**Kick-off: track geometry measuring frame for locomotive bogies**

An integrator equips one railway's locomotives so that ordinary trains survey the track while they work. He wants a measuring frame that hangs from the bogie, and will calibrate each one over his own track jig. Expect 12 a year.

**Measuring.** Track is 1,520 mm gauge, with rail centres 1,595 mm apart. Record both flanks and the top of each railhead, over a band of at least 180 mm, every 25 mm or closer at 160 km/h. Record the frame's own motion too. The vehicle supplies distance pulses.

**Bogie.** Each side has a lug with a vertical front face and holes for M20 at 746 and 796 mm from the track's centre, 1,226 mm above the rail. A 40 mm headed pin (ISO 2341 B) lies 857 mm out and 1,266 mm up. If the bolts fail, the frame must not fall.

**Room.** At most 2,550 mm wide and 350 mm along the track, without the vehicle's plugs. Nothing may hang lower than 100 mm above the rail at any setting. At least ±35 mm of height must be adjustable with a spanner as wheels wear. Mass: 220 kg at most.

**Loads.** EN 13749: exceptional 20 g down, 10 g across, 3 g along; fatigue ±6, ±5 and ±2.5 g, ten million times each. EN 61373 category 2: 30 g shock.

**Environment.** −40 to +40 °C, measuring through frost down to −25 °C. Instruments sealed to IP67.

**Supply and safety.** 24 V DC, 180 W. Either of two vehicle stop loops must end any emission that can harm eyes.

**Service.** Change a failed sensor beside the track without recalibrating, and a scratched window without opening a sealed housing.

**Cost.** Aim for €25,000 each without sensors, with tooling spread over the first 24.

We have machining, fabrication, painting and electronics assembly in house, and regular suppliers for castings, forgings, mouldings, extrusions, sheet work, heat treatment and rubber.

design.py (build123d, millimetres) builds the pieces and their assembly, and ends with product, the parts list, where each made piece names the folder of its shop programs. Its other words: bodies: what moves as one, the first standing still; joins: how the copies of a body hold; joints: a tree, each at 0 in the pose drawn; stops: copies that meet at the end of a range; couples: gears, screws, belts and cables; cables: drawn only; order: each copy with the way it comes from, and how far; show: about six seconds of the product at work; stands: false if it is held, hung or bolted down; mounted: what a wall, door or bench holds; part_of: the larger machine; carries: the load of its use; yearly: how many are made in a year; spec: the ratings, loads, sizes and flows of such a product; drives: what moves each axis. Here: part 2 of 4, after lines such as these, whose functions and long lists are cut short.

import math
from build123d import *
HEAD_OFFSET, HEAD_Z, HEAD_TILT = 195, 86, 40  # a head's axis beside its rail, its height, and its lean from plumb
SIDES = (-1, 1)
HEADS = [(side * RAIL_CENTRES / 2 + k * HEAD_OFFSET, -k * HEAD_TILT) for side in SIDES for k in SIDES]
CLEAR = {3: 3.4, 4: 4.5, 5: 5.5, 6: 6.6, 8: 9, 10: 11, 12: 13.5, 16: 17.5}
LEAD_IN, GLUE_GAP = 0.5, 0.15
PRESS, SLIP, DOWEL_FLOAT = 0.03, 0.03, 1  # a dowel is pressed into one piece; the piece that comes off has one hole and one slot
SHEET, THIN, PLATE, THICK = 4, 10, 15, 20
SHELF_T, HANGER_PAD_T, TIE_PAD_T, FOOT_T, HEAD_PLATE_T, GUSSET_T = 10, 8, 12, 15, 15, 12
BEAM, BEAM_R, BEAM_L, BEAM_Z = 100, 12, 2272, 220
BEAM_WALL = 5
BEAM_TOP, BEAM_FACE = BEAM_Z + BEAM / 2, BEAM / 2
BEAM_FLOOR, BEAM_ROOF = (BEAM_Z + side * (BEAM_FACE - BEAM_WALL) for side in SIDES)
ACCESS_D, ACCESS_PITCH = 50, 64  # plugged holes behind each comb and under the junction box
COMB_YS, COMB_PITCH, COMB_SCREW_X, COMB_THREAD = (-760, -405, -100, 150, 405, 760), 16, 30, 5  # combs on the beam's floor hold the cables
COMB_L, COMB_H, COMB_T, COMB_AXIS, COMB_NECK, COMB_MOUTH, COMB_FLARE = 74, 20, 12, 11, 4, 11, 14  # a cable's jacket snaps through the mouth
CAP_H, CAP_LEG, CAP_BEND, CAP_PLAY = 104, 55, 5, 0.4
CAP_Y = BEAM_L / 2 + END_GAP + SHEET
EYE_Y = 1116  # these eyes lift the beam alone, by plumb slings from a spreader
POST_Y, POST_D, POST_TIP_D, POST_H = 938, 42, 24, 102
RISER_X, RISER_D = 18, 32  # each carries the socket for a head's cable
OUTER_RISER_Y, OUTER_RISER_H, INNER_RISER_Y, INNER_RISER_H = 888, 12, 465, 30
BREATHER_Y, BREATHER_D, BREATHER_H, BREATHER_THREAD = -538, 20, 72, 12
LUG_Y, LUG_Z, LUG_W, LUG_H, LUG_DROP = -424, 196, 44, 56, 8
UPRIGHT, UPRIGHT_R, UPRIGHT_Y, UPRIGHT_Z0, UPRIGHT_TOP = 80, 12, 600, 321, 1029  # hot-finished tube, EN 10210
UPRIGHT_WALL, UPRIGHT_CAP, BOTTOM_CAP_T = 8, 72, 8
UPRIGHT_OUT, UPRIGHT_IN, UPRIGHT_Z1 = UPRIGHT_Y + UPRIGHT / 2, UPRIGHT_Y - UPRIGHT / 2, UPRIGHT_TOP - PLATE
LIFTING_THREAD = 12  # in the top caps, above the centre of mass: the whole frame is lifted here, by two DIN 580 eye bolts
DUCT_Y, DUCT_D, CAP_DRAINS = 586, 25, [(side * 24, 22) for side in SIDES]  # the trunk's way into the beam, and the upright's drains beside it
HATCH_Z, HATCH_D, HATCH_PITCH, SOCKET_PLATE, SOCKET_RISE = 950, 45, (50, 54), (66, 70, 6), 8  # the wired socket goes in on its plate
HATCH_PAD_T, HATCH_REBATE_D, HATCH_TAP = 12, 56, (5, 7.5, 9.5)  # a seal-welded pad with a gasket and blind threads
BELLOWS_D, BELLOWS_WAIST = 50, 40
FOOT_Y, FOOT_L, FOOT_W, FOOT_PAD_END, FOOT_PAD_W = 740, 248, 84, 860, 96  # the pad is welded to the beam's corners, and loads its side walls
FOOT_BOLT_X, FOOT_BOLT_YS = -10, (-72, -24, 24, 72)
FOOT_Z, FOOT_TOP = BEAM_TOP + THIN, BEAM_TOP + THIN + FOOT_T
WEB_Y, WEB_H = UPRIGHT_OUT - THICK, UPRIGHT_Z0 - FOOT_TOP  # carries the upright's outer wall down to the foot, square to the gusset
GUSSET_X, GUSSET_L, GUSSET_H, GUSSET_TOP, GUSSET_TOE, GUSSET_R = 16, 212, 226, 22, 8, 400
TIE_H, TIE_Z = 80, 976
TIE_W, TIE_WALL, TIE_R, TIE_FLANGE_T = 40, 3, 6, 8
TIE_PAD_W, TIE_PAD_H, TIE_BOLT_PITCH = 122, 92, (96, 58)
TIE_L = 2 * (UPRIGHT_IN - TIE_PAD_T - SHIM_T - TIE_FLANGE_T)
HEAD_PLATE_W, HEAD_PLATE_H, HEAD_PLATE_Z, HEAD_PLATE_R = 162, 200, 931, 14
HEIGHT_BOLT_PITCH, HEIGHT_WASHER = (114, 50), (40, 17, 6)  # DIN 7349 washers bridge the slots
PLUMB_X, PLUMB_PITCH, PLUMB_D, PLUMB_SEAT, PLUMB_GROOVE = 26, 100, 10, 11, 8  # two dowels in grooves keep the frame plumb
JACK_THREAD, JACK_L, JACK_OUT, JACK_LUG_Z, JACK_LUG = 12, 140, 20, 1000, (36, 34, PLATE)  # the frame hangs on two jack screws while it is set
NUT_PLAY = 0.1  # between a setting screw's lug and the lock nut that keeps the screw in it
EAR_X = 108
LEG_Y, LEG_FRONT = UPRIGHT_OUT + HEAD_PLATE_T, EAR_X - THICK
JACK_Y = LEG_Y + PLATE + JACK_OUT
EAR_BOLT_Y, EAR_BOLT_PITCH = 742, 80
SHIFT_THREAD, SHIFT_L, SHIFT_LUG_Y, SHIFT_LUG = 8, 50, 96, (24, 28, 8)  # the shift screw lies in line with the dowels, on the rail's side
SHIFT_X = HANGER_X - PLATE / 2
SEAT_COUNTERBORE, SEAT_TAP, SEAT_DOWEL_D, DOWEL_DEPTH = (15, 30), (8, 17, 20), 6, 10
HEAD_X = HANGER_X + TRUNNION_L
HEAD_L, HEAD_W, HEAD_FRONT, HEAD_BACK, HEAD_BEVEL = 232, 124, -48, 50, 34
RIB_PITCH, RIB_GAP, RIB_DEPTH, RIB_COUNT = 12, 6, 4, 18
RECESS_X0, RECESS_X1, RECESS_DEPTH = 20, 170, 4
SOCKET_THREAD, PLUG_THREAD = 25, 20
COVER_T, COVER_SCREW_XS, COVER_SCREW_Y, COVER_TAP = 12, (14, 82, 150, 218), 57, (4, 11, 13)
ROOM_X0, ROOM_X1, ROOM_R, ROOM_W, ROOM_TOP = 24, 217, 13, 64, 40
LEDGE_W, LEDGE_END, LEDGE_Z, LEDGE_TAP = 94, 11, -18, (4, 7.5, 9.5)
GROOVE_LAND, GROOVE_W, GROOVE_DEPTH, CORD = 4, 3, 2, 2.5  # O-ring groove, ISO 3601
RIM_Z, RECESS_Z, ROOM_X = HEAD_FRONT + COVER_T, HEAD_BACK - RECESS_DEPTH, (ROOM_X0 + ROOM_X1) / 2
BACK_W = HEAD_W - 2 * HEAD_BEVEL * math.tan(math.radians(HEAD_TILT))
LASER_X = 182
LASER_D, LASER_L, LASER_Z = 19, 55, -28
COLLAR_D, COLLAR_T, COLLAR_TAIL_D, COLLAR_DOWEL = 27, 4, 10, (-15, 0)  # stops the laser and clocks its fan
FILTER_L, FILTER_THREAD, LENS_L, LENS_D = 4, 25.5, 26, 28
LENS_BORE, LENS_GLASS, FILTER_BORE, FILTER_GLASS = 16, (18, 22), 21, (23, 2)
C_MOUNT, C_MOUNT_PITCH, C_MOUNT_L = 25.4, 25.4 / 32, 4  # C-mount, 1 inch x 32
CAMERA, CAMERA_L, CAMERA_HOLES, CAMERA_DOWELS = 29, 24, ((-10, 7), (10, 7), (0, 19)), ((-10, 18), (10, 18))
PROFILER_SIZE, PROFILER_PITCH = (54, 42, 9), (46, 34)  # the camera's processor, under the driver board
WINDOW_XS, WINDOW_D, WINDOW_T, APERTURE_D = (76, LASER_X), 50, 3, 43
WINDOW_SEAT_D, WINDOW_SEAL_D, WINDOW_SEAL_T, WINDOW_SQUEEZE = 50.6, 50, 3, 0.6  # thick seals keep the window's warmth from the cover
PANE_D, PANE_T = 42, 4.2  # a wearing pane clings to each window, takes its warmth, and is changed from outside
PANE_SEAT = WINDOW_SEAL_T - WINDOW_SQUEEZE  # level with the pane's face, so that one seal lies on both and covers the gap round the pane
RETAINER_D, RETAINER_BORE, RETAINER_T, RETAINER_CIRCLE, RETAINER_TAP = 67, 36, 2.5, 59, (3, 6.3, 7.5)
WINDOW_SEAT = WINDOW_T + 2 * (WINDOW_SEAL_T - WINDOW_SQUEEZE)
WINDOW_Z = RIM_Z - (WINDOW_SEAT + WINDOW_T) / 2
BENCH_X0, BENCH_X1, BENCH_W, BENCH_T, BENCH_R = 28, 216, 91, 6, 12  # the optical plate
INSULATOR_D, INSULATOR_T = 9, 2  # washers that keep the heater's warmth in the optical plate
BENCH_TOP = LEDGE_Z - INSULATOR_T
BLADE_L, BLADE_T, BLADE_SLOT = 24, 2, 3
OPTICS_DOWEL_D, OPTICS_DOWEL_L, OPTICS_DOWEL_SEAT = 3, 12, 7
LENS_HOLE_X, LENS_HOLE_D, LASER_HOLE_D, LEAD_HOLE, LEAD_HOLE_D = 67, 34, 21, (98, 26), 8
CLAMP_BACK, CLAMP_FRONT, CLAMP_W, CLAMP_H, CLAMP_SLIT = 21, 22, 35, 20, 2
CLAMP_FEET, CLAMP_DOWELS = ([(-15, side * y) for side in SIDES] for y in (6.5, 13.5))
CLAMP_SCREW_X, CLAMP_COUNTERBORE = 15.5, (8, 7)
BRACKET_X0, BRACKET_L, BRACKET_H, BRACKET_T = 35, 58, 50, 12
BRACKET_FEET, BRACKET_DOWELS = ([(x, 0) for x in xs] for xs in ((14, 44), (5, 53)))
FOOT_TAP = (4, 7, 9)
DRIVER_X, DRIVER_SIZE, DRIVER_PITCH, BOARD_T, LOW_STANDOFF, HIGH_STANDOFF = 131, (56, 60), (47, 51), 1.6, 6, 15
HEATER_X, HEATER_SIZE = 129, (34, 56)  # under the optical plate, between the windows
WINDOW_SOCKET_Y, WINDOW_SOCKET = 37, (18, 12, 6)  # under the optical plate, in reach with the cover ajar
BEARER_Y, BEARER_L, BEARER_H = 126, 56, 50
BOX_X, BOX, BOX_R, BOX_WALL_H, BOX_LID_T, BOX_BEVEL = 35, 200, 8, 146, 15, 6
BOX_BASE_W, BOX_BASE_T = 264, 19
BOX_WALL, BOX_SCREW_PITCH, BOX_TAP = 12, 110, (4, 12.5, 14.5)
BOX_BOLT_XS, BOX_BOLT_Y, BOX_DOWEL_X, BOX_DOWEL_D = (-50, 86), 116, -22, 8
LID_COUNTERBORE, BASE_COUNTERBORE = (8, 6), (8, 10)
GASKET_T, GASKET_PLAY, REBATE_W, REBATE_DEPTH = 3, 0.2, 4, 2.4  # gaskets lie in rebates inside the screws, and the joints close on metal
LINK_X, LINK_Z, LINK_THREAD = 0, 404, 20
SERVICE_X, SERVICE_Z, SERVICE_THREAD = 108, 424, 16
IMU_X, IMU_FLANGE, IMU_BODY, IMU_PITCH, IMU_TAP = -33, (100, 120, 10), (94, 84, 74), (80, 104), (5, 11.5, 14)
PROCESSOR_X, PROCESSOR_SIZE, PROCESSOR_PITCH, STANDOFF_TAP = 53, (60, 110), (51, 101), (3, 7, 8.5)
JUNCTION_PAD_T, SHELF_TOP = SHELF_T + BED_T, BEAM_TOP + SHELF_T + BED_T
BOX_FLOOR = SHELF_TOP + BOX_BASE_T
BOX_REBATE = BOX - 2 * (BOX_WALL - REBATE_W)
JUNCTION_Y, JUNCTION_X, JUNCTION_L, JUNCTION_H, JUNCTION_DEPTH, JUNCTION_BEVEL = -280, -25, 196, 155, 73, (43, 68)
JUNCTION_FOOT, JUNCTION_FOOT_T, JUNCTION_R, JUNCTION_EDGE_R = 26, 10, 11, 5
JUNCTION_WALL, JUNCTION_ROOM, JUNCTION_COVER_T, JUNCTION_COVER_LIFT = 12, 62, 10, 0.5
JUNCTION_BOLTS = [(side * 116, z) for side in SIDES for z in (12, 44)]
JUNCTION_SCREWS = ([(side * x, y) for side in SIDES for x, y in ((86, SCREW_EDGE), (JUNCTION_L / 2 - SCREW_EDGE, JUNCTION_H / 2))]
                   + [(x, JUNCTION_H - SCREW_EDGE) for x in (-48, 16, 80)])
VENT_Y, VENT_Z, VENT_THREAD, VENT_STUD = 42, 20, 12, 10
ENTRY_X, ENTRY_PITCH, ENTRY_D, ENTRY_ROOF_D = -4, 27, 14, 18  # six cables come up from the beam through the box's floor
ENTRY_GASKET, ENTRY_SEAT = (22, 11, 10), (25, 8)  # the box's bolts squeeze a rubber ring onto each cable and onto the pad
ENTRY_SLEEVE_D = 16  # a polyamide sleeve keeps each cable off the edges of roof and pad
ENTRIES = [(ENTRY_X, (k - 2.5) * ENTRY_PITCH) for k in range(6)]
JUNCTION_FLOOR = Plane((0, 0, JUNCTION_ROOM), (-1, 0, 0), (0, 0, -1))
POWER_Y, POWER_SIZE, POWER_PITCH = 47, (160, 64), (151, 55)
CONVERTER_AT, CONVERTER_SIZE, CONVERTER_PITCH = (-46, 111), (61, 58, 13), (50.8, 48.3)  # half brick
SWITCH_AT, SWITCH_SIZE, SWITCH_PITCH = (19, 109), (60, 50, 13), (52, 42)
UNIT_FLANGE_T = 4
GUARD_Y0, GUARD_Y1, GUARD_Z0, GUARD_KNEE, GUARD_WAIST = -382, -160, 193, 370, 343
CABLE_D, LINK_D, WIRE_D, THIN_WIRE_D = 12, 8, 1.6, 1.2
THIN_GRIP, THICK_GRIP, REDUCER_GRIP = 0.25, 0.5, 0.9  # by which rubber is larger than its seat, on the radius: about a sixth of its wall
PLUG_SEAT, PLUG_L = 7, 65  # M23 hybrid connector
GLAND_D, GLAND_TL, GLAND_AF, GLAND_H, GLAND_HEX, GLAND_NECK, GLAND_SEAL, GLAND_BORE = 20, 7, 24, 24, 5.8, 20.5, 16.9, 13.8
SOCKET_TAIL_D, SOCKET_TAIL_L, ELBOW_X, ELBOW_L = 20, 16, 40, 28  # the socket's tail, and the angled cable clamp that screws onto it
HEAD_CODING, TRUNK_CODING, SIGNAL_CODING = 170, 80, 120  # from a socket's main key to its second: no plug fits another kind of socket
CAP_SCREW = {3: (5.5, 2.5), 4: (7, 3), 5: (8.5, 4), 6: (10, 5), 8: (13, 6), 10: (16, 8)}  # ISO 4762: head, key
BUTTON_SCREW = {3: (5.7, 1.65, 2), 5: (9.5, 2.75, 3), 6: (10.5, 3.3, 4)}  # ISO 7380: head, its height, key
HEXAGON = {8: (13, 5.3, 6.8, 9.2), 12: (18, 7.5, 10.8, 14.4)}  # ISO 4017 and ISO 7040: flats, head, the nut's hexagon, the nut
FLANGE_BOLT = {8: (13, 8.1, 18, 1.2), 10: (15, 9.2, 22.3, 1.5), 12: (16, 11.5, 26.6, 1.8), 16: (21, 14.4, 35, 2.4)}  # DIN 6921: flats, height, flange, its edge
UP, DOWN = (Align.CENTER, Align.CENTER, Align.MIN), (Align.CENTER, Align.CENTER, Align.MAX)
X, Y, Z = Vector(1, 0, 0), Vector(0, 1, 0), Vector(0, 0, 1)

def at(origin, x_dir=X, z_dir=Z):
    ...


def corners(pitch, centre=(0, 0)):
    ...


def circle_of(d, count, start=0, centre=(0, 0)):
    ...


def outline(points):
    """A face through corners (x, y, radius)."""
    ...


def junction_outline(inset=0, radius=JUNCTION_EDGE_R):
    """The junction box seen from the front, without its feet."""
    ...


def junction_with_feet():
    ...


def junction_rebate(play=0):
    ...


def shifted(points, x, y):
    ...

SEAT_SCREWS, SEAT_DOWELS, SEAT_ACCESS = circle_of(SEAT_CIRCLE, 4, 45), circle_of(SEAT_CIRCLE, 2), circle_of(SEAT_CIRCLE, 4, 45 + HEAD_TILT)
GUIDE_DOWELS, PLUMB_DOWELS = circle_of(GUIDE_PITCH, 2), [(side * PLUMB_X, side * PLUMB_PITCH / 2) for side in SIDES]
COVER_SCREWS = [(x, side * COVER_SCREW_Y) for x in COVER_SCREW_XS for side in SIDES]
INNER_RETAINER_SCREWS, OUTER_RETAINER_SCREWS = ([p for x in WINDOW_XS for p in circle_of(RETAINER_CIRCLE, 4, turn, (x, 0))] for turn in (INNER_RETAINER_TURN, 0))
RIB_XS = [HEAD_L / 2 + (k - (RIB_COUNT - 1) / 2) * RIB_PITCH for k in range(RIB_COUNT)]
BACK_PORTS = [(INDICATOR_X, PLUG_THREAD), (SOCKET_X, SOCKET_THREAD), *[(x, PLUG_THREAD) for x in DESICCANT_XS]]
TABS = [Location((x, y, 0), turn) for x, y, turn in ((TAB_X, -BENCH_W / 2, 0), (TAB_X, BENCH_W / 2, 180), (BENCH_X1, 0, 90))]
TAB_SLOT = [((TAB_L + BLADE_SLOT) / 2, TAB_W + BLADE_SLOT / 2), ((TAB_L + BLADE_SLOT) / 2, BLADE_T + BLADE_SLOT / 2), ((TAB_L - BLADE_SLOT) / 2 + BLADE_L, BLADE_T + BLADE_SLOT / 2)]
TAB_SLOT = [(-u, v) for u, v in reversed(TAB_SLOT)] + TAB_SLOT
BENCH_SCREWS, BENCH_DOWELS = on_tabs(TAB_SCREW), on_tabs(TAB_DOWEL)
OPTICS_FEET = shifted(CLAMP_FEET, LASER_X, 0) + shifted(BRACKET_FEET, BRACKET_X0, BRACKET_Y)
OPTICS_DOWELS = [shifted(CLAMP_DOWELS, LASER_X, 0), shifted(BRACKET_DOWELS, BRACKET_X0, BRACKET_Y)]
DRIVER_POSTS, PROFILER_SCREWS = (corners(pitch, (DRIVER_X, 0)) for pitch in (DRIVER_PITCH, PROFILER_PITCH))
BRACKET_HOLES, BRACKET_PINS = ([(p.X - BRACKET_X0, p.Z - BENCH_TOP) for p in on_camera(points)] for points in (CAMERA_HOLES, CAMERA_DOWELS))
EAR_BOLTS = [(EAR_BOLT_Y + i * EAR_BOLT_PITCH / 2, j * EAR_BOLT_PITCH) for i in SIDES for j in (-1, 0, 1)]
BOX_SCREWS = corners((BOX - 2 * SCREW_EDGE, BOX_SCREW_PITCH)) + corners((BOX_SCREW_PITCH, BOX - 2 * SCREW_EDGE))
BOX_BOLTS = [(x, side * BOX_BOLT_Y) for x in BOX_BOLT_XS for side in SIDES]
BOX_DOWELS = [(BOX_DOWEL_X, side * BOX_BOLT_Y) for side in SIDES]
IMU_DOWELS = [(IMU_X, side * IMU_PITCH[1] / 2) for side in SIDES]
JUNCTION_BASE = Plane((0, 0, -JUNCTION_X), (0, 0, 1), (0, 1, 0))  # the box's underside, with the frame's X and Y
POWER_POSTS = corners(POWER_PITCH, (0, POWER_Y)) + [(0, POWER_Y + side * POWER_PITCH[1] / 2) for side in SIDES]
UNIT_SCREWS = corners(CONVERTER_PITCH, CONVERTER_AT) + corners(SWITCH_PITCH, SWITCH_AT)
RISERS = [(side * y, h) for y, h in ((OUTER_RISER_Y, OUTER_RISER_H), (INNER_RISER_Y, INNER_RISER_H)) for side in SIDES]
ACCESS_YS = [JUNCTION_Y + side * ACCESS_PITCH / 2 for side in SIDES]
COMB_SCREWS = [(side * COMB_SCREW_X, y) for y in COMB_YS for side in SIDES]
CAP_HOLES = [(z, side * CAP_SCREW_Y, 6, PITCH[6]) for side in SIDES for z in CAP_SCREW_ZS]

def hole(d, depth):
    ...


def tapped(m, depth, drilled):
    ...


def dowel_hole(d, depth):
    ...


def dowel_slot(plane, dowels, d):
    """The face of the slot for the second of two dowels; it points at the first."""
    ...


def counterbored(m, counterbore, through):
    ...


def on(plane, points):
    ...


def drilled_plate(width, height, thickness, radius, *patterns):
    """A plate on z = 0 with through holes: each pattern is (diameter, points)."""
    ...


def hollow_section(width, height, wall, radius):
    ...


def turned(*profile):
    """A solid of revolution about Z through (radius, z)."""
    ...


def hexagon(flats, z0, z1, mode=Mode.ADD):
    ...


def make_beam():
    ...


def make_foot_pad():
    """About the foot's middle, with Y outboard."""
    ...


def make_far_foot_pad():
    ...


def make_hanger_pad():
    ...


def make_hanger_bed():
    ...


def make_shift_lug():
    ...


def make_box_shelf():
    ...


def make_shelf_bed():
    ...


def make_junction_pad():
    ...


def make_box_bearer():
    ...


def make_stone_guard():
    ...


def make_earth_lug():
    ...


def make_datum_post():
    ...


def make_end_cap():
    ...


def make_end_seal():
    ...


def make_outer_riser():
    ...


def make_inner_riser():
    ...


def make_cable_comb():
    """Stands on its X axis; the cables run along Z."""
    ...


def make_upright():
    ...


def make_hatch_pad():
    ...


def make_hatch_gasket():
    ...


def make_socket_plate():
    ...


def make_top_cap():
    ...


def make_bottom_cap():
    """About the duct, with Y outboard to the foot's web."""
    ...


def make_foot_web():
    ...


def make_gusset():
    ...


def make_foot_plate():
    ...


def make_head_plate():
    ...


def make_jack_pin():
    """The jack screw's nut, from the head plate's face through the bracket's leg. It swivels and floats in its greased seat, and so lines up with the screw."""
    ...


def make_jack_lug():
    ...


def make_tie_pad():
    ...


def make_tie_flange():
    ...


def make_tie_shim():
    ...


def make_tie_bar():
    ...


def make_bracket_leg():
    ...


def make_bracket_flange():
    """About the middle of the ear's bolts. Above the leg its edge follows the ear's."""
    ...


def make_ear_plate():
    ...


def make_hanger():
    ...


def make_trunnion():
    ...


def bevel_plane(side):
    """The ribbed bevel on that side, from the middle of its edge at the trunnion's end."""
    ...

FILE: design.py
def make_head_housing():
    side_y, back_y, knee, length = HEAD_W / 2, BACK_W / 2, HEAD_BACK - HEAD_BEVEL, ROOM_X1 - ROOM_X0
    rim, seat = Plane((0, 0, RIM_Z), X, -Z), Plane((0, 0, 0), Y, -X)
    with BuildPart() as housing:
        with BuildSketch(Plane.YZ):
            Polygon((-side_y, RIM_Z), (side_y, RIM_Z), (side_y, knee), (back_y, HEAD_BACK), (-back_y, HEAD_BACK), (-side_y, knee), align=None)
        extrude(amount=HEAD_L)
        for side in SIDES:  # cooling ribs
            with on(bevel_plane(side), [(x, 0) for x in RIB_XS]):
                Box(RIB_GAP, HEAD_W, RIB_DEPTH, align=DOWN, mode=Mode.SUBTRACT)
        with Locations(((RECESS_X0 + RECESS_X1) / 2, 0, HEAD_BACK)):  # seat for the socket and the plugs
            Box(RECESS_X1 - RECESS_X0, HEAD_W, RECESS_DEPTH, align=DOWN, mode=Mode.SUBTRACT)
        for end, width, floor in ((0, LEDGE_W, LEDGE_Z), (LEDGE_END, ROOM_W, ROOM_TOP)):
            with BuildSketch(rim), Locations((ROOM_X - end / 2, 0)):
                RectangleRounded(length - end, width, ROOM_R)
            extrude(amount=RIM_Z - floor, mode=Mode.SUBTRACT)
        with BuildSketch(rim), Locations((ROOM_X, 0)):  # O-ring groove
            for grow, mode in ((GROOVE_LAND + GROOVE_W / 2, Mode.ADD), (GROOVE_LAND - GROOVE_W / 2, Mode.SUBTRACT)):
                RectangleRounded(length + 2 * grow, LEDGE_W + 2 * grow, ROOM_R + grow, mode=mode)
        extrude(amount=-GROOVE_DEPTH, mode=Mode.SUBTRACT)
        with on(rim, COVER_SCREWS):
            tapped(*COVER_TAP)
        with Locations(*spots(BENCH_SCREWS, LEDGE_Z, TURNED_OVER)):
            tapped(*LEDGE_TAP)
        with Locations(*spots(BENCH_DOWELS, LEDGE_Z, TURNED_OVER)):
            dowel_hole(OPTICS_DOWEL_D - PRESS, OPTICS_DOWEL_SEAT)
        with on(seat, SEAT_SCREWS):
            tapped(*SEAT_TAP)
        with on(seat, SEAT_DOWELS[:1]):
            dowel_hole(SEAT_DOWEL_D + SLIP, DOWEL_DEPTH + 1)
        extrude(dowel_slot(seat, SEAT_DOWELS, SEAT_DOWEL_D), amount=DOWEL_DEPTH + 1, dir=X, mode=Mode.SUBTRACT)
        for x, d in BACK_PORTS:
            with Locations((x, 0, RECESS_Z)):
                hole(d, RECESS_Z - ROOM_TOP)
    return housing.part


def make_head_cover():
    inside = Plane.XY.offset(COVER_T)
    with BuildPart() as cover:
        Box(HEAD_L, HEAD_W, COVER_T, align=(Align.MIN, Align.CENTER, Align.MIN))
        with on(inside, [(x, 0) for x in WINDOW_XS]):
            hole(APERTURE_D, COVER_T)
            hole(WINDOW_SEAT_D, WINDOW_SEAT)
        with Locations(*spots([(x, 0) for x in WINDOW_XS], 0, TURNED_OVER)):
            hole(WINDOW_SEAT_D, PANE_SEAT)
        with Locations(*spots(INNER_RETAINER_SCREWS, COVER_T), *spots(OUTER_RETAINER_SCREWS, 0, TURNED_OVER)):
            tapped(*RETAINER_TAP)
        with on(inside, COVER_SCREWS):
            hole(CLEAR[4], COVER_T)
    return cover.part


def make_cover_o_ring():
    with BuildPart() as ring:
        with BuildSketch(mode=Mode.PRIVATE) as groove:
            RectangleRounded(ROOM_X1 - ROOM_X0 + 2 * GROOVE_LAND, LEDGE_W + 2 * GROOVE_LAND, ROOM_R + GROOVE_LAND)
        with BuildSketch(Plane.YZ), Locations((LEDGE_W / 2 + GROOVE_LAND, 0)):
            Circle(CORD / 2)
        sweep(path=groove.sketch.wire())
    return ring.part


def make_ring(outside, inside, thickness, screws=()):
    with BuildPart() as ring:
        with BuildSketch():
            Circle(outside / 2)
            Circle(inside / 2, mode=Mode.SUBTRACT)
        extrude(amount=thickness)
        for x, y in screws:
            with Locations((x, y, thickness)):
                hole(CLEAR[3], thickness)
    return ring.part


def make_window_seal():
    return make_ring(WINDOW_SEAL_D, APERTURE_D, WINDOW_SEAL_T)


def make_pane_seal():
    return make_ring(WINDOW_SEAL_D, RETAINER_BORE, WINDOW_SEAL_T)


def make_window_retainer():
    return make_ring(RETAINER_D, RETAINER_BORE, RETAINER_T, circle_of(RETAINER_CIRCLE, 4))


def make_insulator():
    return make_ring(INSULATOR_D, CLEAR[4], INSULATOR_T)


def make_glass(d, thickness):
    with BuildPart() as glass:
        Cylinder(d / 2, thickness, align=UP)
    return glass.part


def make_window():
    return make_glass(WINDOW_D, WINDOW_T)


def make_pane():
    return make_glass(PANE_D, PANE_T)


def make_optical_plate():
    top = Plane.XY.offset(BENCH_T)
    with BuildPart() as plate:
        with BuildSketch():
            with Locations(((BENCH_X0 + BENCH_X1) / 2, 0)):
                RectangleRounded(BENCH_X1 - BENCH_X0, BENCH_W, BENCH_R)
            for start, end in zip(TAB_SLOT, TAB_SLOT[1:]):
                with Locations(*TABS):
                    SlotCenterPoint((Vector(start) + Vector(end)) / 2, end, BLADE_SLOT, mode=Mode.SUBTRACT)
        extrude(amount=BENCH_T)
        for d, points in ((LENS_HOLE_D, [(LENS_HOLE_X, 0)]), (LASER_HOLE_D, [(LASER_X, 0)]), (LEAD_HOLE_D, [LEAD_HOLE]), (CLEAR[4], BENCH_SCREWS + OPTICS_FEET),
                          (3, DRIVER_POSTS + PROFILER_SCREWS), (OPTICS_DOWEL_D + SLIP, BENCH_DOWELS + [pair[0] for pair in OPTICS_DOWELS])):
            with on(top, points):
                hole(d, BENCH_T)
        for pair in OPTICS_DOWELS:
            extrude(dowel_slot(top, pair, OPTICS_DOWEL_D), amount=BENCH_T, dir=-Z, mode=Mode.SUBTRACT)
    return plate.part


def make_laser_clamp():
    with BuildPart() as clamp:
        with Locations(((CLAMP_FRONT - CLAMP_BACK) / 2, 0)):
            Box(CLAMP_BACK + CLAMP_FRONT, CLAMP_W, CLAMP_H, align=UP)
        r = LASER_D / 2
        add(turned((0, 0), (r + LEAD_IN, 0), (r, LEAD_IN), (r, CLAMP_H), (0, CLAMP_H)), mode=Mode.SUBTRACT)
        Box(CLAMP_FRONT, CLAMP_SLIT, CLAMP_H, align=(Align.MIN, Align.CENTER, Align.MIN), mode=Mode.SUBTRACT)
        with on(Plane((0, 0, 0), X, -Z), CLAMP_FEET):
            tapped(*FOOT_TAP)
        with Locations(*spots(CLAMP_DOWELS, 0, TURNED_OVER), *spots([COLLAR_DOWEL], CLAMP_H)):
            dowel_hole(OPTICS_DOWEL_D - PRESS, OPTICS_DOWEL_SEAT)
        with Locations(at((CLAMP_SCREW_X, CLAMP_W / 2, CLAMP_H / 2), X, Y)):
            counterbored(4, CLAMP_COUNTERBORE, CLAMP_W / 2)
            hole(4, CLAMP_W)
    return clamp.part


def make_laser_collar():
    """Bonded to the laser on its dowel, once the fan has been turned square on the bench."""
    with BuildPart() as collar:
        with BuildSketch():
            Circle(COLLAR_D / 2)
            SlotCenterPoint(Vector(COLLAR_DOWEL) / 2, COLLAR_DOWEL, COLLAR_TAIL_D)
            Circle((LASER_D + GLUE_GAP) / 2, mode=Mode.SUBTRACT)
            with Locations(COLLAR_DOWEL):
                Circle((OPTICS_DOWEL_D + SLIP) / 2, mode=Mode.SUBTRACT)
        extrude(amount=COLLAR_T)
    return collar.part


def make_camera_bracket():
    back, foot = Plane.XZ.offset(BRACKET_T / 2), Plane((0, 0, 0), X, -Z)
    with BuildPart() as bracket:
        Box(BRACKET_L, BRACKET_T, BRACKET_H, align=(Align.MIN, Align.CENTER, Align.MIN))
        for d, points in ((CLEAR[3], BRACKET_HOLES), (OPTICS_DOWEL_D - PRESS, BRACKET_PINS)):
            with on(back, points):
                hole(d, BRACKET_T)
        with on(foot, BRACKET_FEET):
            tapped(*FOOT_TAP)
        with on(foot, BRACKET_DOWELS):
            dowel_hole(OPTICS_DOWEL_D - PRESS, OPTICS_DOWEL_SEAT)
    return bracket.part


def make_driver_board():
    return drilled_plate(*DRIVER_SIZE, BOARD_T, 2, (3.2, corners(DRIVER_PITCH)))


def make_line_laser():
    with BuildPart() as laser:
        Cylinder(LASER_D / 2, LASER_L, align=UP)
        chamfer(laser.edges().filter_by(GeomType.CIRCLE), 1)
        with Locations(at((0, 0, 0), X, -Z)):  # the fan leaves across the track
            Box(4, 12, 2, align=DOWN, mode=Mode.SUBTRACT)
    return laser.part


def make_camera():
    seat, depth = Plane.XZ.offset(CAMERA / 2), OPTICS_DOWEL_L - OPTICS_DOWEL_SEAT + 0.5
    with BuildPart() as camera:
        Box(CAMERA, CAMERA, CAMERA_L, align=UP)
        chamfer(camera.edges().filter_by(Axis.Z), 1)
        with Locations(at((0, 0, 0), X, -Z)):
            hole(C_MOUNT, C_MOUNT_L + 0.5)
        with on(seat, CAMERA_HOLES):
            hole(3, 5)
        with on(seat, CAMERA_DOWELS[:1]):
            hole(OPTICS_DOWEL_D + SLIP, depth)
        extrude(dowel_slot(seat, CAMERA_DOWELS, OPTICS_DOWEL_D), amount=depth, dir=Y, mode=Mode.SUBTRACT)
        with Locations((CAMERA / 2, 0, 8)):  # socket for the flat cable
            Box(4, 18, 3)
    return camera.part


def make_profile_processor():
    length, width, height = PROFILER_SIZE
    with BuildPart() as unit:
        add(drilled_plate(length, width, UNIT_FLANGE_T, 3, (CLEAR[3], corners(PROFILER_PITCH))))
        Box(length, PROFILER_PITCH[1] - 8, height, align=UP)
        with Locations((-length / 2, 0, height / 2)), GridLocations(0, 9, 1, 3):  # latching sockets: supply and trigger, camera, Ethernet
            Box(4, 8, 4.5)
    return unit.part


def make_lens_glass():
    return Pos(0, 0, 5) * make_glass(*LENS_GLASS)


def make_filter_glass():
    return Pos(0, 0, 2) * make_glass(*FILTER_GLASS)


def make_lens():
    r, front, mount = LENS_D / 2, FILTER_THREAD / 2, C_MOUNT / 2
    with BuildPart() as lens:
        add(turned((0, 3), (front, 3), (front, 0), (r, 0), (r, 9), (r - 1, 9), (r - 1, 12), (r, 12), (r, 19), (r - 1, 19), (r - 1, 22), (r, 22),
                   (r, LENS_L), (mount, LENS_L), (mount, LENS_L + C_MOUNT_L), (0, LENS_L + C_MOUNT_L)))
        Hole(LENS_BORE / 2)
        add(make_lens_glass(), mode=Mode.SUBTRACT)
    return lens.part


def make_filter():
    with BuildPart() as ring:
        add(turned((0, 1), (11, 1), (11, 0), (LENS_D / 2, 0), (LENS_D / 2, FILTER_L), (FILTER_THREAD / 2, FILTER_L), (FILTER_THREAD / 2, FILTER_L + 2), (0, FILTER_L + 2)))
        Hole(FILTER_BORE / 2)
        add(make_filter_glass(), mode=Mode.SUBTRACT)
    return ring.part


def make_heater():
    with BuildPart() as heater:
        Box(*HEATER_SIZE, 1.5, align=UP)
        with Locations((0, -10, 0), (0, 10, 0)):  # thermostat and thermal fuse
            Box(16, 10, 5, align=UP)
    return heater.part


def make_window_socket():
    with BuildPart() as socket:
        Box(*WINDOW_SOCKET, align=UP)
        chamfer(socket.edges().group_by(Axis.Z)[-1], 1)
    return socket.part


def make_screw_in(thread, stud, cap, height, key=0, cartridge=0):
    """A cap on a threaded stud, with a hexagon socket or a cartridge that hangs below it."""
    with BuildPart() as fitting:
        Cylinder(cap / 2, height, align=UP)
        chamfer(fitting.edges().group_by(Axis.Z)[-1], 1.5)
        Cylinder(thread / 2, stud, align=DOWN)
        if cartridge:
            Cylinder(thread / 2 - 2, cartridge, align=DOWN)
        if key:
            hexagon(key, height - 5, height, Mode.SUBTRACT)
    return fitting.part


def make_desiccant_plug():
    return make_screw_in(PLUG_THREAD, RECESS_Z - ROOM_TOP, 28, 16, key=8, cartridge=28)


def make_humidity_indicator():
    with BuildPart() as indicator:
        add(make_screw_in(PLUG_THREAD, RECESS_Z - ROOM_TOP, 34, 10))
        hexagon(27, 8, 20)
        with Locations((0, 0, 20)):  # sight glass
            hole(16, 1)
    return indicator.part


def make_vent():
    return make_screw_in(VENT_THREAD, VENT_STUD, 24, 10, key=6)


def make_breather():
    return make_screw_in(BREATHER_THREAD, 8, BREATHER_D, BREATHER_H, key=6)


def make_service_socket():
    with BuildPart() as socket:
        add(make_screw_in(SERVICE_THREAD, BOX_WALL + 3, 18, 40))
        hexagon(22, 0, 6)
    return socket.part


def make_hybrid_socket(coding):
    with BuildPart() as socket:
        add(turned((0, -SOCKET_TAIL_L), (SOCKET_TAIL_D / 2, -SOCKET_TAIL_L), (SOCKET_TAIL_D / 2, -8), (SOCKET_THREAD / 2, -8), (SOCKET_THREAD / 2, 0), (11.5, 0), (11.5, 20), (9, 20), (9, 8), (0, 8)))
        hexagon(30, 0, 4)
        with Locations(Rot(0, 0, 0), Rot(0, 0, coding)), Locations((8.5, 0, 8)):  # keys
            Box(1.5, 2, 12, align=UP)
    return socket.part


def make_socket_clamp():
    """About the socket's seat, with the cable leaving along -Y."""
    with BuildPart() as clamp:
        add(turned((0, -ELBOW_X - 10), (10, -ELBOW_X - 10), (10, -20), (12, -20), (12, -8), (0, -8)))
        with Locations((0, 0, -8)):
            hole(SOCKET_TAIL_D, 9)
        with Locations(at((0, 0, -ELBOW_X), X, -Y)):
            add(turned((0, 0), (9.5, 0), (9.5, ELBOW_L - 4), (CABLE_D / 2 + 1, ELBOW_L), (0, ELBOW_L)))
    return clamp.part


def make_hybrid_plug():
    with BuildPart() as plug:
        add(turned((0, 2), (8.8, 2), (8.8, 13), (11.5, 13), (11.5, 0), (14, 0), (14, 20), (12.5, 21), (12.5, PLUG_L - 16), (11, PLUG_L - 14), (10, PLUG_L), (0, PLUG_L)))
        hexagon(22, PLUG_L - 14, PLUG_L - 4)
        with Locations(Rot(0, 0, 0), Rot(0, 0, HEAD_CODING)), Locations((8.2, 0, 2)):  # keyways
            Box(1.4, 2.2, 11, align=UP, mode=Mode.SUBTRACT)
    return plug.part

# Central box


def make_box_base():
    floor = Plane.XY.offset(BOX_BASE_T)
    with BuildPart() as base:
        with BuildSketch():
            RectangleRounded(BOX, BOX_BASE_W, BOX_R)
        extrude(amount=BOX_BASE_T)
        for d, points in ((CLEAR[10], BOX_BOLTS), (BOX_DOWEL_D + SLIP, BOX_DOWELS[:1])):
            with on(floor, points):
                hole(d, BOX_BASE_T)
        extrude(dowel_slot(floor, BOX_DOWELS, BOX_DOWEL_D), amount=BOX_BASE_T, dir=-Z, mode=Mode.SUBTRACT)
        with on(Plane((0, 0, 0), X, -Z), BOX_SCREWS):
            counterbored(4, BASE_COUNTERBORE, BOX_BASE_T)
        with on(floor, corners(IMU_PITCH, (IMU_X, 0))):
            tapped(*IMU_TAP)
        with on(floor, IMU_DOWELS):
            dowel_hole(SEAT_DOWEL_D - PRESS, DOWEL_DEPTH)
        with on(floor, corners(PROCESSOR_PITCH, (PROCESSOR_X, 0))):
            tapped(*STANDOFF_TAP)
    return base.part


def make_box_wall():
    with BuildPart() as wall:
        extrude(hollow_section(BOX, BOX, BOX_WALL, BOX_R), amount=BOX_WALL_H)
        for end in (Plane((0, 0, 0), X, -Z), Plane.XY.offset(BOX_WALL_H)):
            with BuildSketch(end):
                RectangleRounded(BOX_REBATE, BOX_REBATE, REBATE_W)
            extrude(amount=-REBATE_DEPTH, mode=Mode.SUBTRACT)
            with on(end, BOX_SCREWS):
                tapped(*BOX_TAP)
        for side, x, z, d in ((-1, LINK_X, LINK_Z, LINK_THREAD), (1, SERVICE_X, SERVICE_Z, SERVICE_THREAD)):
            with Locations(at((x - BOX_X, side * BOX / 2, z - BOX_FLOOR), X, side * Y)):
                hole(d, BOX_WALL)
    return wall.part


def make_box_lid():
    with BuildPart() as lid:
        with BuildSketch():
            RectangleRounded(BOX, BOX, BOX_R)
        extrude(amount=BOX_LID_T)
        chamfer(lid.edges().group_by(Axis.Z)[-1], BOX_BEVEL)
        with on(Plane.XY.offset(BOX_LID_T), BOX_SCREWS):
            counterbored(4, LID_COUNTERBORE, BOX_LID_T)
    return lid.part


def make_box_gasket():
    side, width = BOX_REBATE - 2 * GASKET_PLAY, REBATE_W - GASKET_PLAY
    with BuildPart() as gasket:
        extrude(hollow_section(side, side, width, width), amount=GASKET_T)
    return gasket.part


def make_inertial_unit():
    dowels = shifted(IMU_DOWELS, -IMU_X, 0)  # the unit is ordered with an alignment hole and a slot in its flange
    with BuildPart() as unit:
        add(drilled_plate(*IMU_FLANGE, 6, (CLEAR[5], corners(IMU_PITCH)), (SEAT_DOWEL_D + SLIP, dowels[:1])))
        extrude(dowel_slot(Plane.XY, dowels, SEAT_DOWEL_D), amount=IMU_FLANGE[2], dir=Z, mode=Mode.SUBTRACT)
        with BuildSketch():
            RectangleRounded(*IMU_BODY[:2], 10)
        extrude(amount=IMU_BODY[2])
        chamfer(unit.edges().group_by(Axis.Z)[-1], 3)
        with Locations((IMU_BODY[0] / 2, 0, 55)):  # Micro-D socket
            Box(10, 26, 9)
    return unit.part


def make_processor_board():
    return drilled_plate(*PROCESSOR_SIZE, BOARD_T, 2, (3.2, corners(PROCESSOR_PITCH)))


# Junction box


def make_junction_box():
    half = JUNCTION_L / 2
    with BuildPart() as box:
        extrude(outline(junction_with_feet()), amount=JUNCTION_DEPTH, dir=Z)
        extrude(outline(junction_outline(JUNCTION_WALL, JUNCTION_R)), amount=JUNCTION_ROOM, dir=Z, mode=Mode.SUBTRACT)
        extrude(outline(junction_rebate()), amount=REBATE_DEPTH, dir=Z, mode=Mode.SUBTRACT)
        for d, depth in ((ENTRY_D, JUNCTION_WALL), ENTRY_SEAT):
            with on(JUNCTION_BASE.offset(depth), ENTRIES):
                hole(d, depth)
        with on(JUNCTION_FLOOR, POWER_POSTS + UNIT_SCREWS):
            tapped(*STANDOFF_TAP)
        with on(Plane.XZ, JUNCTION_BOLTS):
            hole(CLEAR[6], JUNCTION_FOOT_T + 1)
        with Locations(*[at((x, y, 0), X, -Z) for x, y in JUNCTION_SCREWS]):
            tapped(*COVER_TAP)
        for side, y, z, d in ((-1, VENT_Y, VENT_Z, VENT_THREAD), (1, LINK_Z - SHELF_TOP, LINK_X - JUNCTION_X, LINK_THREAD)):
            with Locations(at((side * half, y, z), Y, side * X)):
                hole(d, JUNCTION_WALL)
    return box.part


def make_junction_cover():
    with BuildPart() as cover:
        extrude(outline([(x, max(y, JUNCTION_COVER_LIFT), r) for x, y, r in junction_outline()]), amount=JUNCTION_COVER_T, dir=Z)
        with on(Plane.XY.offset(JUNCTION_COVER_T), JUNCTION_SCREWS):
            hole(CLEAR[4], JUNCTION_COVER_T)
    return cover.part


def make_junction_gasket():
    with BuildPart() as gasket:
        with BuildSketch():
            add(outline(junction_rebate(GASKET_PLAY)))
            add(outline(junction_outline(JUNCTION_WALL, JUNCTION_R)), mode=Mode.SUBTRACT)
        extrude(amount=GASKET_T)
    return gasket.part


def make_entry_sleeve():
    return make_ring(ENTRY_SLEEVE_D, ENTRY_D, SHELF_TOP - BEAM_ROOF)


def make_entry_gasket():
    return make_ring(*ENTRY_GASKET)


def make_power_board():
    return drilled_plate(*POWER_SIZE, BOARD_T, 2, (3.2, [(x, y - POWER_Y) for x, y in POWER_POSTS]))


def make_cased_unit(size, pitch, sockets):
    """A potted module on a flange, with a row of sockets on its face."""
    with BuildPart() as unit:
        add(drilled_plate(*size[:2], UNIT_FLANGE_T, 3, (CLEAR[3], corners(pitch))))
        Box(size[0], pitch[1] - 8, size[2], align=UP)
        with Locations((0, -10, size[2])), GridLocations(size[0] / sockets, 0, sockets, 1):
            Box(size[0] / sockets - 2, 6, 3, align=UP)
    return unit.part


def make_converter():
    return make_cased_unit(CONVERTER_SIZE, CONVERTER_PITCH, 2)


def make_ethernet_switch():
    return make_cased_unit(SWITCH_SIZE, SWITCH_PITCH, 6)


# Standard parts


def shank(m, length):
    tip = min(0.12 * m, 0.6)
    add(turned((0, 0), (0, -length), (m / 2 - tip, -length), (m / 2, tip - length), (m / 2, 0)))


def make_cap_screw(m, length):
    head, key = CAP_SCREW[m]
    with BuildPart() as screw:
        Cylinder(head / 2, m, align=UP)
        chamfer(screw.edges().group_by(Axis.Z)[-1], 0.08 * m)
        shank(m, length)
        hexagon(key, 0.45 * m, m, Mode.SUBTRACT)
    return screw.part


def make_button_screw(m, length):
    head, height, key = BUTTON_SCREW[m]
    with BuildPart() as screw:
        with BuildSketch(Plane.XZ):
            with BuildLine():
                Polyline((0.42 * m, height), (0, height), (0, 0), (head / 2, 0), (head / 2, 0.15 * height))
                RadiusArc((head / 2, 0.15 * height), (0.42 * m, height), -0.55 * head)
            make_face()
        revolve(axis=Axis.Z)
        shank(m, length)
        hexagon(key, 0.35 * height, height, Mode.SUBTRACT)
    return screw.part


def make_flange_bolt(m, length):
    flats, height, flange, edge = FLANGE_BOLT[m]
    with BuildPart() as bolt:
        hexagon(flats, 0, height)
        Cone(0.475 * flats + 1.732 * height, 0.475 * flats, height, align=UP, mode=Mode.INTERSECT)
        add(turned((0, 0), (flange / 2, 0), (flange / 2, edge), (0.45 * flats, edge + 0.22 * (flange - flats)), (0, edge)))
        shank(m, length)
    return bolt.part


def make_hex_screw(m, length):
    flats, head = HEXAGON[m][:2]
    with BuildPart() as screw:
        hexagon(flats, 0, head)
        Cone(flats / 2 + 1.732 * head, flats / 2, head, align=UP, mode=Mode.INTERSECT)
        shank(m, length)
    return screw.part


def make_lock_nut(m):
    flats, _, body, height = HEXAGON[m]
    with BuildPart() as nut:
        hexagon(flats, 0, body)
        add(turned((0, body), (0.47 * flats, body), (0.4 * flats, height), (0, height)))
        Hole(m / 2)
    return nut.part


def make_set_screw(m, length):
    with BuildPart() as screw:
        shank(m, length)
        hexagon(m / 2, -0.4 * length, 0, Mode.SUBTRACT)
    return screw.part


def make_dowel(d, length):
    with BuildPart() as dowel:
        Cylinder(d / 2, length, align=UP)
        chamfer(dowel.edges().filter_by(GeomType.CIRCLE), d / 10)
    return dowel.part


def make_standoff(length):
    with BuildPart() as standoff:
        Cylinder(0.59 * 5.5, length, align=UP)
        chamfer(standoff.edges().filter_by(GeomType.CIRCLE), 0.08 * 5.5)
        with BuildSketch():
            RegularPolygon(5.5 / 2, 6, major_radius=False, rotation=30)
        extrude(amount=length, mode=Mode.INTERSECT)
        add(turned((0, 0), (0, -6), (1.2, -6), (1.5, -5.7), (1.5, -0.75), (1.175, -0.75), (1.175, 0)))
        with Locations((0, 0, length)):
            hole(3, min(6, 0.75 * length))
    return standoff.part


def make_eye_nut():
    with BuildPart() as nut:
        hexagon(13, 0, 6.8)
        Hole(4)
    return nut.part


def make_eye_bolt():
    with BuildPart() as bolt:  # DIN 580 M8
        add(turned((0, 0), (10, 0), (10, 2.7), (2.2, 6), (0, 6)))
        shank(8, 13)
        with Locations(Location((0, 0, 18), (90, 0, 0))):
            Torus(14, 4)
    return bolt.part


def make_gland_body():
    r, bore, top = GLAND_D / 2, GLAND_BORE / 2, 0.66 * GLAND_H
    with BuildPart() as body:
        hexagon(GLAND_AF, 0, GLAND_HEX)
        add(turned((0, -GLAND_TL), (r - 0.7, -GLAND_TL), (r, 0.7 - GLAND_TL), (r, 0.5), (GLAND_NECK / 2, 0.5), (GLAND_NECK / 2, top), (0, top)))
        with Locations((0, 0, top)):
            hole(2 * bore, top + GLAND_TL)
            hole(GLAND_SEAL, top - GLAND_HEX)
    return body.part


def make_gland_seal(cable_d, grip):
    bore, outside = cable_d / 2, GLAND_SEAL / 2 + grip
    with BuildPart() as seal:
        add(turned((bore, GLAND_HEX), (outside, GLAND_HEX), (outside, 0.7 * GLAND_H), (GLAND_BORE / 2 + 0.2, 0.93 * GLAND_H), (bore, 0.93 * GLAND_H)))
    return seal.part


def make_gland_nut():
    low, mouth, r = GLAND_HEX + 1, GLAND_BORE / 2 + 0.3, 0.48 * GLAND_AF
    with BuildPart() as nut:
        hexagon(GLAND_AF, low, 0.64 * GLAND_H)
        with Locations((0, 0, low)):
            Cylinder(r, GLAND_H - low, align=UP)
        fillet(nut.edges().group_by(Axis.Z)[-1], 4)
        add(turned((0, low), (GLAND_NECK / 2 + 0.05, low), (GLAND_NECK / 2 + 0.05, 0.67 * GLAND_H), (GLAND_SEAL / 2, 0.7 * GLAND_H + 0.1),
                   (mouth, 0.93 * GLAND_H), (mouth, GLAND_H), (0, GLAND_H)), mode=Mode.SUBTRACT)
    return nut.part


def make_grommet(hole_d, bore, panel, grip):
    """On a panel that lies under z = 0."""
    r, lip, t = hole_d / 2 + grip, hole_d / 2 + 1.5, 1.5
    with BuildPart() as grommet:
        add(turned((bore / 2, t), (lip - 0.5, t), (lip, t - 0.5), (lip, 0), (r, 0), (r, -panel), (lip, -panel), (r, -panel - t), (bore / 2, -panel - t)))
    return grommet.part


def make_bellows():
    height, folds, neck, lip = UPRIGHT_Z0 - BOTTOM_CAP_T - BEAM_TOP, 3, DUCT_D / 2 + THICK_GRIP, 1.5
    low, high = -BEAM_WALL, height + BOTTOM_CAP_T
    wave = [((BELLOWS_WAIST if k % 2 else BELLOWS_D) / 2, 3 + k * (height - 6) / (2 * folds)) for k in range(2 * folds + 1)]
    outside = [(neck - 1, low - 3), (neck + lip, low), (neck, low), (neck, 0), (BELLOWS_D / 2, 0), *wave,
               (BELLOWS_D / 2, height), (neck, height), (neck, high), (neck + lip, high), (neck - 1, high + 3)]
    inside = [(neck - 3, high + 3), (neck - 3, height - 3), *[(r - 3, z) for r, z in reversed(wave)], (neck - 3, 3), (neck - 3, low - 3)]
    with BuildPart() as bellows:
        add(turned(*outside, *inside))
    return bellows.part


# Places

HEAD_PLACES = [Location((HEAD_X, y, HEAD_Z), (tilt, 0, 0)) for y, tilt in HEADS]
PAD_PLACES = [at((-BEAM_FACE, y, BEAM_Z), -Y, -X) for y, _ in HEADS]
BOX_PLACE = Pos(BOX_X, 0, BOX_FLOOR)
JUNCTION_PLACE = at((JUNCTION_X, JUNCTION_Y, SHELF_TOP), Y, X)
FLOOR_PLACE = JUNCTION_PLACE * JUNCTION_FLOOR.location
CAP_PLACES = [at((0, side * CAP_Y, BEAM_Z), X, -side * Y) for side in SIDES]
RISER_PLACES = [Pos(RISER_X, y, BEAM_TOP + h) for y, h in RISERS]
LINK_GLANDS = [at((LINK_X, JUNCTION_Y + JUNCTION_L / 2, LINK_Z), X, Y), at((LINK_X, -BOX / 2, LINK_Z), X, -Y)]
HATCH_PLACES = [at((-UPRIGHT / 2 - HATCH_PAD_T, side * UPRIGHT_Y, HATCH_Z), -Y, -X) for side in SIDES]
ACCESS_PLACES = [at((-BEAM_FACE, y, BEAM_Z), Y, -X) for y in COMB_YS] + [at((0, y, BEAM_TOP - BEAM), X, -Z) for y in ACCESS_YS]
RAIL_SIDES = [round(tilt / HEAD_TILT) for _, tilt in HEADS]  # the way along Y from each head to its rail
SHIFT_PLACES = [at((SHIFT_X, y + side * SHIFT_LUG_Y, BEAM_Z), -side * Z, side * Y) for (y, _), side in zip(HEADS, RAIL_SIDES)]
JACK_PLACES = [at((0, side * JACK_Y, JACK_LUG_Z), side * X, Z) for side in SIDES]
TURNED_OVER = Rot(180, 0, 0)
TRUNNION_PLACE = at((0, 0, 0), Y, -X)
SQUEEZE = (GASKET_T - REBATE_DEPTH) / 2


def across(side, x, y, z, thickness):
    """A plate that stands across the track from x forward, its own X pointing outboard on that side."""
    return at((x if side > 0 else x + thickness, side * y, z), side * Y, side * X)


def along(side, y, z):
    """A plate that stands along the track, its own Z pointing outboard on that side."""
    return at((0, side * y, z), X, side * Y)


def in_heads(*places):
    return [head * place for head in HEAD_PLACES for place in places]


def spots(points, z=0, turn=Location()):
    return [Pos(x, y, z) * turn for x, y in points]


if __name__ == "__main__":
    hanger_pad, hanger_bed, bearer, post, end_cap, end_seal = make_hanger_pad(), make_hanger_bed(), make_box_bearer(), make_datum_post(), make_end_cap(), make_end_seal()
    outer_riser, inner_riser, bellows, eye_bolt, eye_nut = make_outer_riser(), make_inner_riser(), make_bellows(), make_eye_bolt(), make_eye_nut()
    upright, top_cap, bottom_cap, gusset, foot_plate = make_upright(), make_top_cap(), make_bottom_cap(), make_gusset(), make_foot_plate()
    head_plate, tie_pad, tie_flange, tie_shim, foot_web = make_head_plate(), make_tie_pad(), make_tie_flange(), make_tie_shim(), make_foot_web()
    socket_plate, socket_clamp, lifting_plug = make_socket_plate(), make_socket_clamp(), make_set_screw(LIFTING_THREAD, 12)
    jack_lug, jack_pin, jack_screw, jack_nut = make_jack_lug(), make_jack_pin(), make_hex_screw(JACK_THREAD, JACK_L), make_lock_nut(JACK_THREAD)
    shift_lug, shift_screw, shift_nut = make_shift_lug(), make_hex_screw(SHIFT_THREAD, SHIFT_L), make_lock_nut(SHIFT_THREAD)
    bracket_leg, bracket_flange, ear_plate = make_bracket_leg(), make_bracket_flange(), make_ear_plate()
    hanger, trunnion, housing, cover, o_ring = make_hanger(), make_trunnion(), make_head_housing(), make_head_cover(), make_cover_o_ring()
    window, window_seal, retainer, heater = make_window(), make_window_seal(), make_window_retainer(), make_heater()
    pane, pane_seal, window_socket, collar, profiler = make_pane(), make_pane_seal(), make_window_socket(), make_laser_collar(), make_profile_processor()
    optical_plate, laser_clamp, camera_bracket, driver_board = make_optical_plate(), make_laser_clamp(), make_camera_bracket(), make_driver_board()
    laser, camera, lens, band_filter, lens_glass, filter_glass = make_line_laser(), make_camera(), make_lens(), make_filter(), make_lens_glass(), make_filter_glass()
    socket, plug, desiccant, indicator = make_hybrid_socket(HEAD_CODING), make_hybrid_plug(), make_desiccant_plug(), make_humidity_indicator()
    box_gasket, gland_body, gland_nut, insulator = make_box_gasket(), make_gland_body(), make_gland_nut(), make_insulator()
    link_seal, entry_sleeve, entry_gasket, comb = make_gland_seal(LINK_D, REDUCER_GRIP), make_entry_sleeve(), make_entry_gasket(), make_cable_comb()
    hatch_pad, hatch_gasket = make_hatch_pad(), make_hatch_gasket()
    m16x35, m16x40, m12x35, m10x25, m10x30, m8x30 = (make_flange_bolt(*size) for size in ((16, 35), (16, 40), (12, 35), (10, 25), (10, 30), (8, 30)))
    m3x5, m3x10, m3x16, m4x12, m4x14, m4x20 = (make_cap_screw(*size) for size in ((3, 5), (3, 10), (3, 16), (4, 12), (4, 14), (4, 20)))
    m5x20, m6x20, m8x35, cap_m10 = (make_cap_screw(*size) for size in ((5, 20), (6, 20), (8, 35), (10, 35)))
    button_m3, button_m5, long_button_m5, button_m6 = (make_button_screw(*size) for size in ((3, 8), (5, 12), (5, 20), (6, 12)))
    dowel_3x12, dowel_6x20, dowel_8x20, dowel_8x24, dowel_10x18 = (make_dowel(*size) for size in ((3, 12), (6, 20), (8, 20), (8, 24), (10, 18)))
    low_standoff, high_standoff, height_washer = make_standoff(LOW_STANDOFF), make_standoff(HIGH_STANDOFF), make_ring(*HEIGHT_WASHER)
    access_plug, lead_grommet = make_grommet(ACCESS_D, 0, BEAM_WALL, THICK_GRIP), make_grommet(LEAD_HOLE_D, 5, BENCH_T, THIN_GRIP)
    bench_z, driver_z, pane_z = BENCH_TOP - BENCH_T, BENCH_TOP + HIGH_STANDOFF, WINDOW_Z - PANE_T
    processor_posts, windows = corners(PROCESSOR_PITCH, (PROCESSOR_X, 0)), [(x, 0) for x in WINDOW_XS]
    legs = [along(side, LEG_Y, HEAD_PLATE_Z) for side in SIDES]
    pressed_in = Pos(0, 0, -OPTICS_DOWEL_SEAT)

    assembly = Compound(children=[
        Pos(0, 0, BEAM_Z) * make_beam(),  # Beam-1
        at((0, -FOOT_Y, BEAM_TOP), -X) * make_foot_pad(),  # Foot pad-1
        Pos(0, FOOT_Y, BEAM_TOP) * make_far_foot_pad(),  # Far foot pad-1
        *[place * hanger_pad for place in PAD_PLACES],  # Hanger pad
        *[place * Pos(0, 0, HANGER_PAD_T) * hanger_bed for place in PAD_PLACES],  # Hanger bed
        *[place * Pos(0, BEAM_FACE + SHIFT_X) * shift_lug for place in SHIFT_PLACES],  # Shift lug
        Pos(0, 0, BEAM_TOP) * make_box_shelf(),  # Box shelf-1
        Pos(0, 0, BEAM_TOP + SHELF_T) * make_shelf_bed(),  # Shelf bed-1
        Pos(0, JUNCTION_Y, BEAM_TOP) * make_junction_pad(),  # Junction pad-1
        *[at((BEAM_FACE, side * BEARER_Y + PLATE / 2, BEAM_TOP), X, -Y) * bearer for side in SIDES],  # Box bearer
        at((BEAM_FACE, GUARD_Y0, GUARD_Z0), Y, X) * make_stone_guard(),  # Stone guard-1
        at((BEAM_FACE, LUG_Y, LUG_Z - LUG_DROP), Y, X) * make_earth_lug(),  # Earth lug-1
        at((BEAM_FACE + THIN, LUG_Y, LUG_Z), Y, X) * make_flange_bolt(8, 16),  # Earth bolt-1
        *[Pos(0, side * POST_Y, BEAM_TOP) * post for side in SIDES],  # Datum post
        *[place * end_cap for place in CAP_PLACES],  # End cap
        *[place * Pos(0, 0, SHEET) * end_seal for place in CAP_PLACES],  # End seal
        *[at((face * (BEAM_FACE + CAP_PLAY + SHEET), y, BEAM_Z + z), Y, face * X) * button_m6 for face in SIDES for z, y, _, _ in CAP_HOLES],  # End cap screw
        *[Pos(0, side * EYE_Y, BEAM_TOP) * eye_bolt for side in SIDES],  # Eye bolt
        *[Pos(0, side * EYE_Y, BEAM_ROOF) * TURNED_OVER * eye_nut for side in SIDES],  # Eye nut
        *[Pos(RISER_X, side * OUTER_RISER_Y, BEAM_TOP) * outer_riser for side in SIDES],  # Outer riser
        *[Pos(RISER_X, side * INNER_RISER_Y, BEAM_TOP) * inner_riser for side in SIDES],  # Inner riser
        *[place * socket for place in RISER_PLACES],  # Riser socket
        *[place * Pos(0, 0, PLUG_SEAT) * plug for place in RISER_PLACES],  # Riser plug
        *[place * gland_body for place in LINK_GLANDS],  # Gland body
        *[place * link_seal for place in LINK_GLANDS],  # Link gland seal
        *[place * gland_nut for place in LINK_GLANDS],  # Gland nut
        Pos(RISER_X, BREATHER_Y, BEAM_TOP) * make_breather(),  # Breather-1
        *[at((0, y + COMB_T / 2, BEAM_FLOOR), X, -Y) * comb for y in COMB_YS],  # Cable comb
        *[spot * long_button_m5 for spot in spots(COMB_SCREWS, BEAM_TOP - BEAM, TURNED_OVER)],  # Comb screw
        *[place * access_plug for place in ACCESS_PLACES],  # Access plug

        *[Pos(0, side * UPRIGHT_Y, UPRIGHT_Z0) * upright for side in SIDES],  # Upright
        *[Pos(0, side * UPRIGHT_Y, UPRIGHT_Z1) * top_cap for side in SIDES],  # Top cap
        *[Pos(0, side * UPRIGHT_Y, UPRIGHT_TOP) * lifting_plug for side in SIDES],  # Lifting plug
        *[at((0, side * DUCT_Y, UPRIGHT_Z0 - BOTTOM_CAP_T), side * X) * bottom_cap for side in SIDES],  # Bottom cap
        *[across(side, GUSSET_X, UPRIGHT_OUT, FOOT_TOP, GUSSET_T) * gusset for side in SIDES],  # Gusset
        *[along(side, WEB_Y, FOOT_TOP + WEB_H / 2) * foot_web for side in SIDES],  # Foot web
        *[Pos(0, side * FOOT_Y, FOOT_Z) * foot_plate for side in SIDES],  # Foot plate
        *[Pos(FOOT_BOLT_X, side * FOOT_Y + y, FOOT_TOP) * m16x35 for side in SIDES for y in FOOT_BOLT_YS],  # Foot bolt
        *[Pos(0, side * DUCT_Y, BEAM_TOP) * bellows for side in SIDES],  # Bellows
        *[place * Pos(0, 0, -HATCH_PAD_T) * hatch_pad for place in HATCH_PLACES],  # Hatch pad
        *[place * Pos(0, 0, -REBATE_DEPTH - SQUEEZE) * hatch_gasket for place in HATCH_PLACES],  # Hatch gasket
        *[place * socket_plate for place in HATCH_PLACES],  # Socket plate
        HATCH_PLACES[0] * Pos(0, SOCKET_RISE, SOCKET_PLATE[2]) * make_hybrid_socket(TRUNK_CODING),  # Vehicle socket-1
        HATCH_PLACES[1] * Pos(0, SOCKET_RISE, SOCKET_PLATE[2]) * make_hybrid_socket(SIGNAL_CODING),  # Signal socket-1
        *[place * Pos(0, SOCKET_RISE, SOCKET_PLATE[2]) * socket_clamp for place in HATCH_PLACES],  # Socket clamp
        *[place * spot * button_m5 for place in HATCH_PLACES for spot in spots(corners(HATCH_PITCH), SOCKET_PLATE[2])],  # Socket screw
        *[at((0, side * UPRIGHT_OUT, HEAD_PLATE_Z), -side * X, side * Y) * head_plate for side in SIDES],  # Head plate
        *[along(side, UPRIGHT_IN - TIE_PAD_T, TIE_Z) * tie_pad for side in SIDES],  # Tie pad
        Pos(0, 0, TIE_Z) * make_tie_bar(),  # Tie bar-1
        *[along(side, TIE_L / 2, TIE_Z) * tie_flange for side in SIDES],  # Tie flange
        *[along(side, TIE_L / 2 + TIE_FLANGE_T, TIE_Z) * tie_shim for side in SIDES],  # Tie shim
        *[along(side, TIE_L / 2, TIE_Z) * spot * m10x25 for side in SIDES for spot in spots(corners(TIE_BOLT_PITCH), 0, TURNED_OVER)],  # Tie bolt
        *[leg * spot * dowel_10x18 for leg in legs for spot in spots(PLUMB_DOWELS, -PLUMB_SEAT)],  # Plumb dowel
        *[leg * spot * height_washer for leg in legs for spot in spots(corners(HEIGHT_BOLT_PITCH), PLATE)],  # Height washer
        *[leg * spot * m16x40 for leg in legs for spot in spots(corners(HEIGHT_BOLT_PITCH), PLATE + HEIGHT_WASHER[2])],  # Height bolt
        *[leg * jack_pin for leg in legs],  # Jack pin
        *[place * Pos(0, -JACK_OUT) * jack_lug for place in JACK_PLACES],  # Jack lug
        *[place * Pos(0, 0, JACK_LUG[2]) * jack_screw for place in JACK_PLACES],  # Jack screw
        *[place * Pos(0, 0, -NUT_PLAY) * TURNED_OVER * jack_nut for place in JACK_PLACES],  # Jack nut
        *[leg * bracket_leg for leg in legs],  # Bracket leg
        *[across(side, LEG_FRONT, EAR_BOLT_Y, HEAD_PLATE_Z, THICK) * bracket_flange for side in SIDES],  # Bracket flange

        *[across(side, EAR_X, EAR_BOLT_Y, HEAD_PLATE_Z, THICK) * ear_plate for side in SIDES],  # Ear plate
        *[at((LEG_FRONT, side * y, HEAD_PLATE_Z + z), Y, -X) * m12x35 for side in SIDES for y, z in EAR_BOLTS],  # Ear bolt

        *[pad * spot * dowel_8x20 for pad in PAD_PLACES for spot in spots(GUIDE_DOWELS)],  # Guide dowel
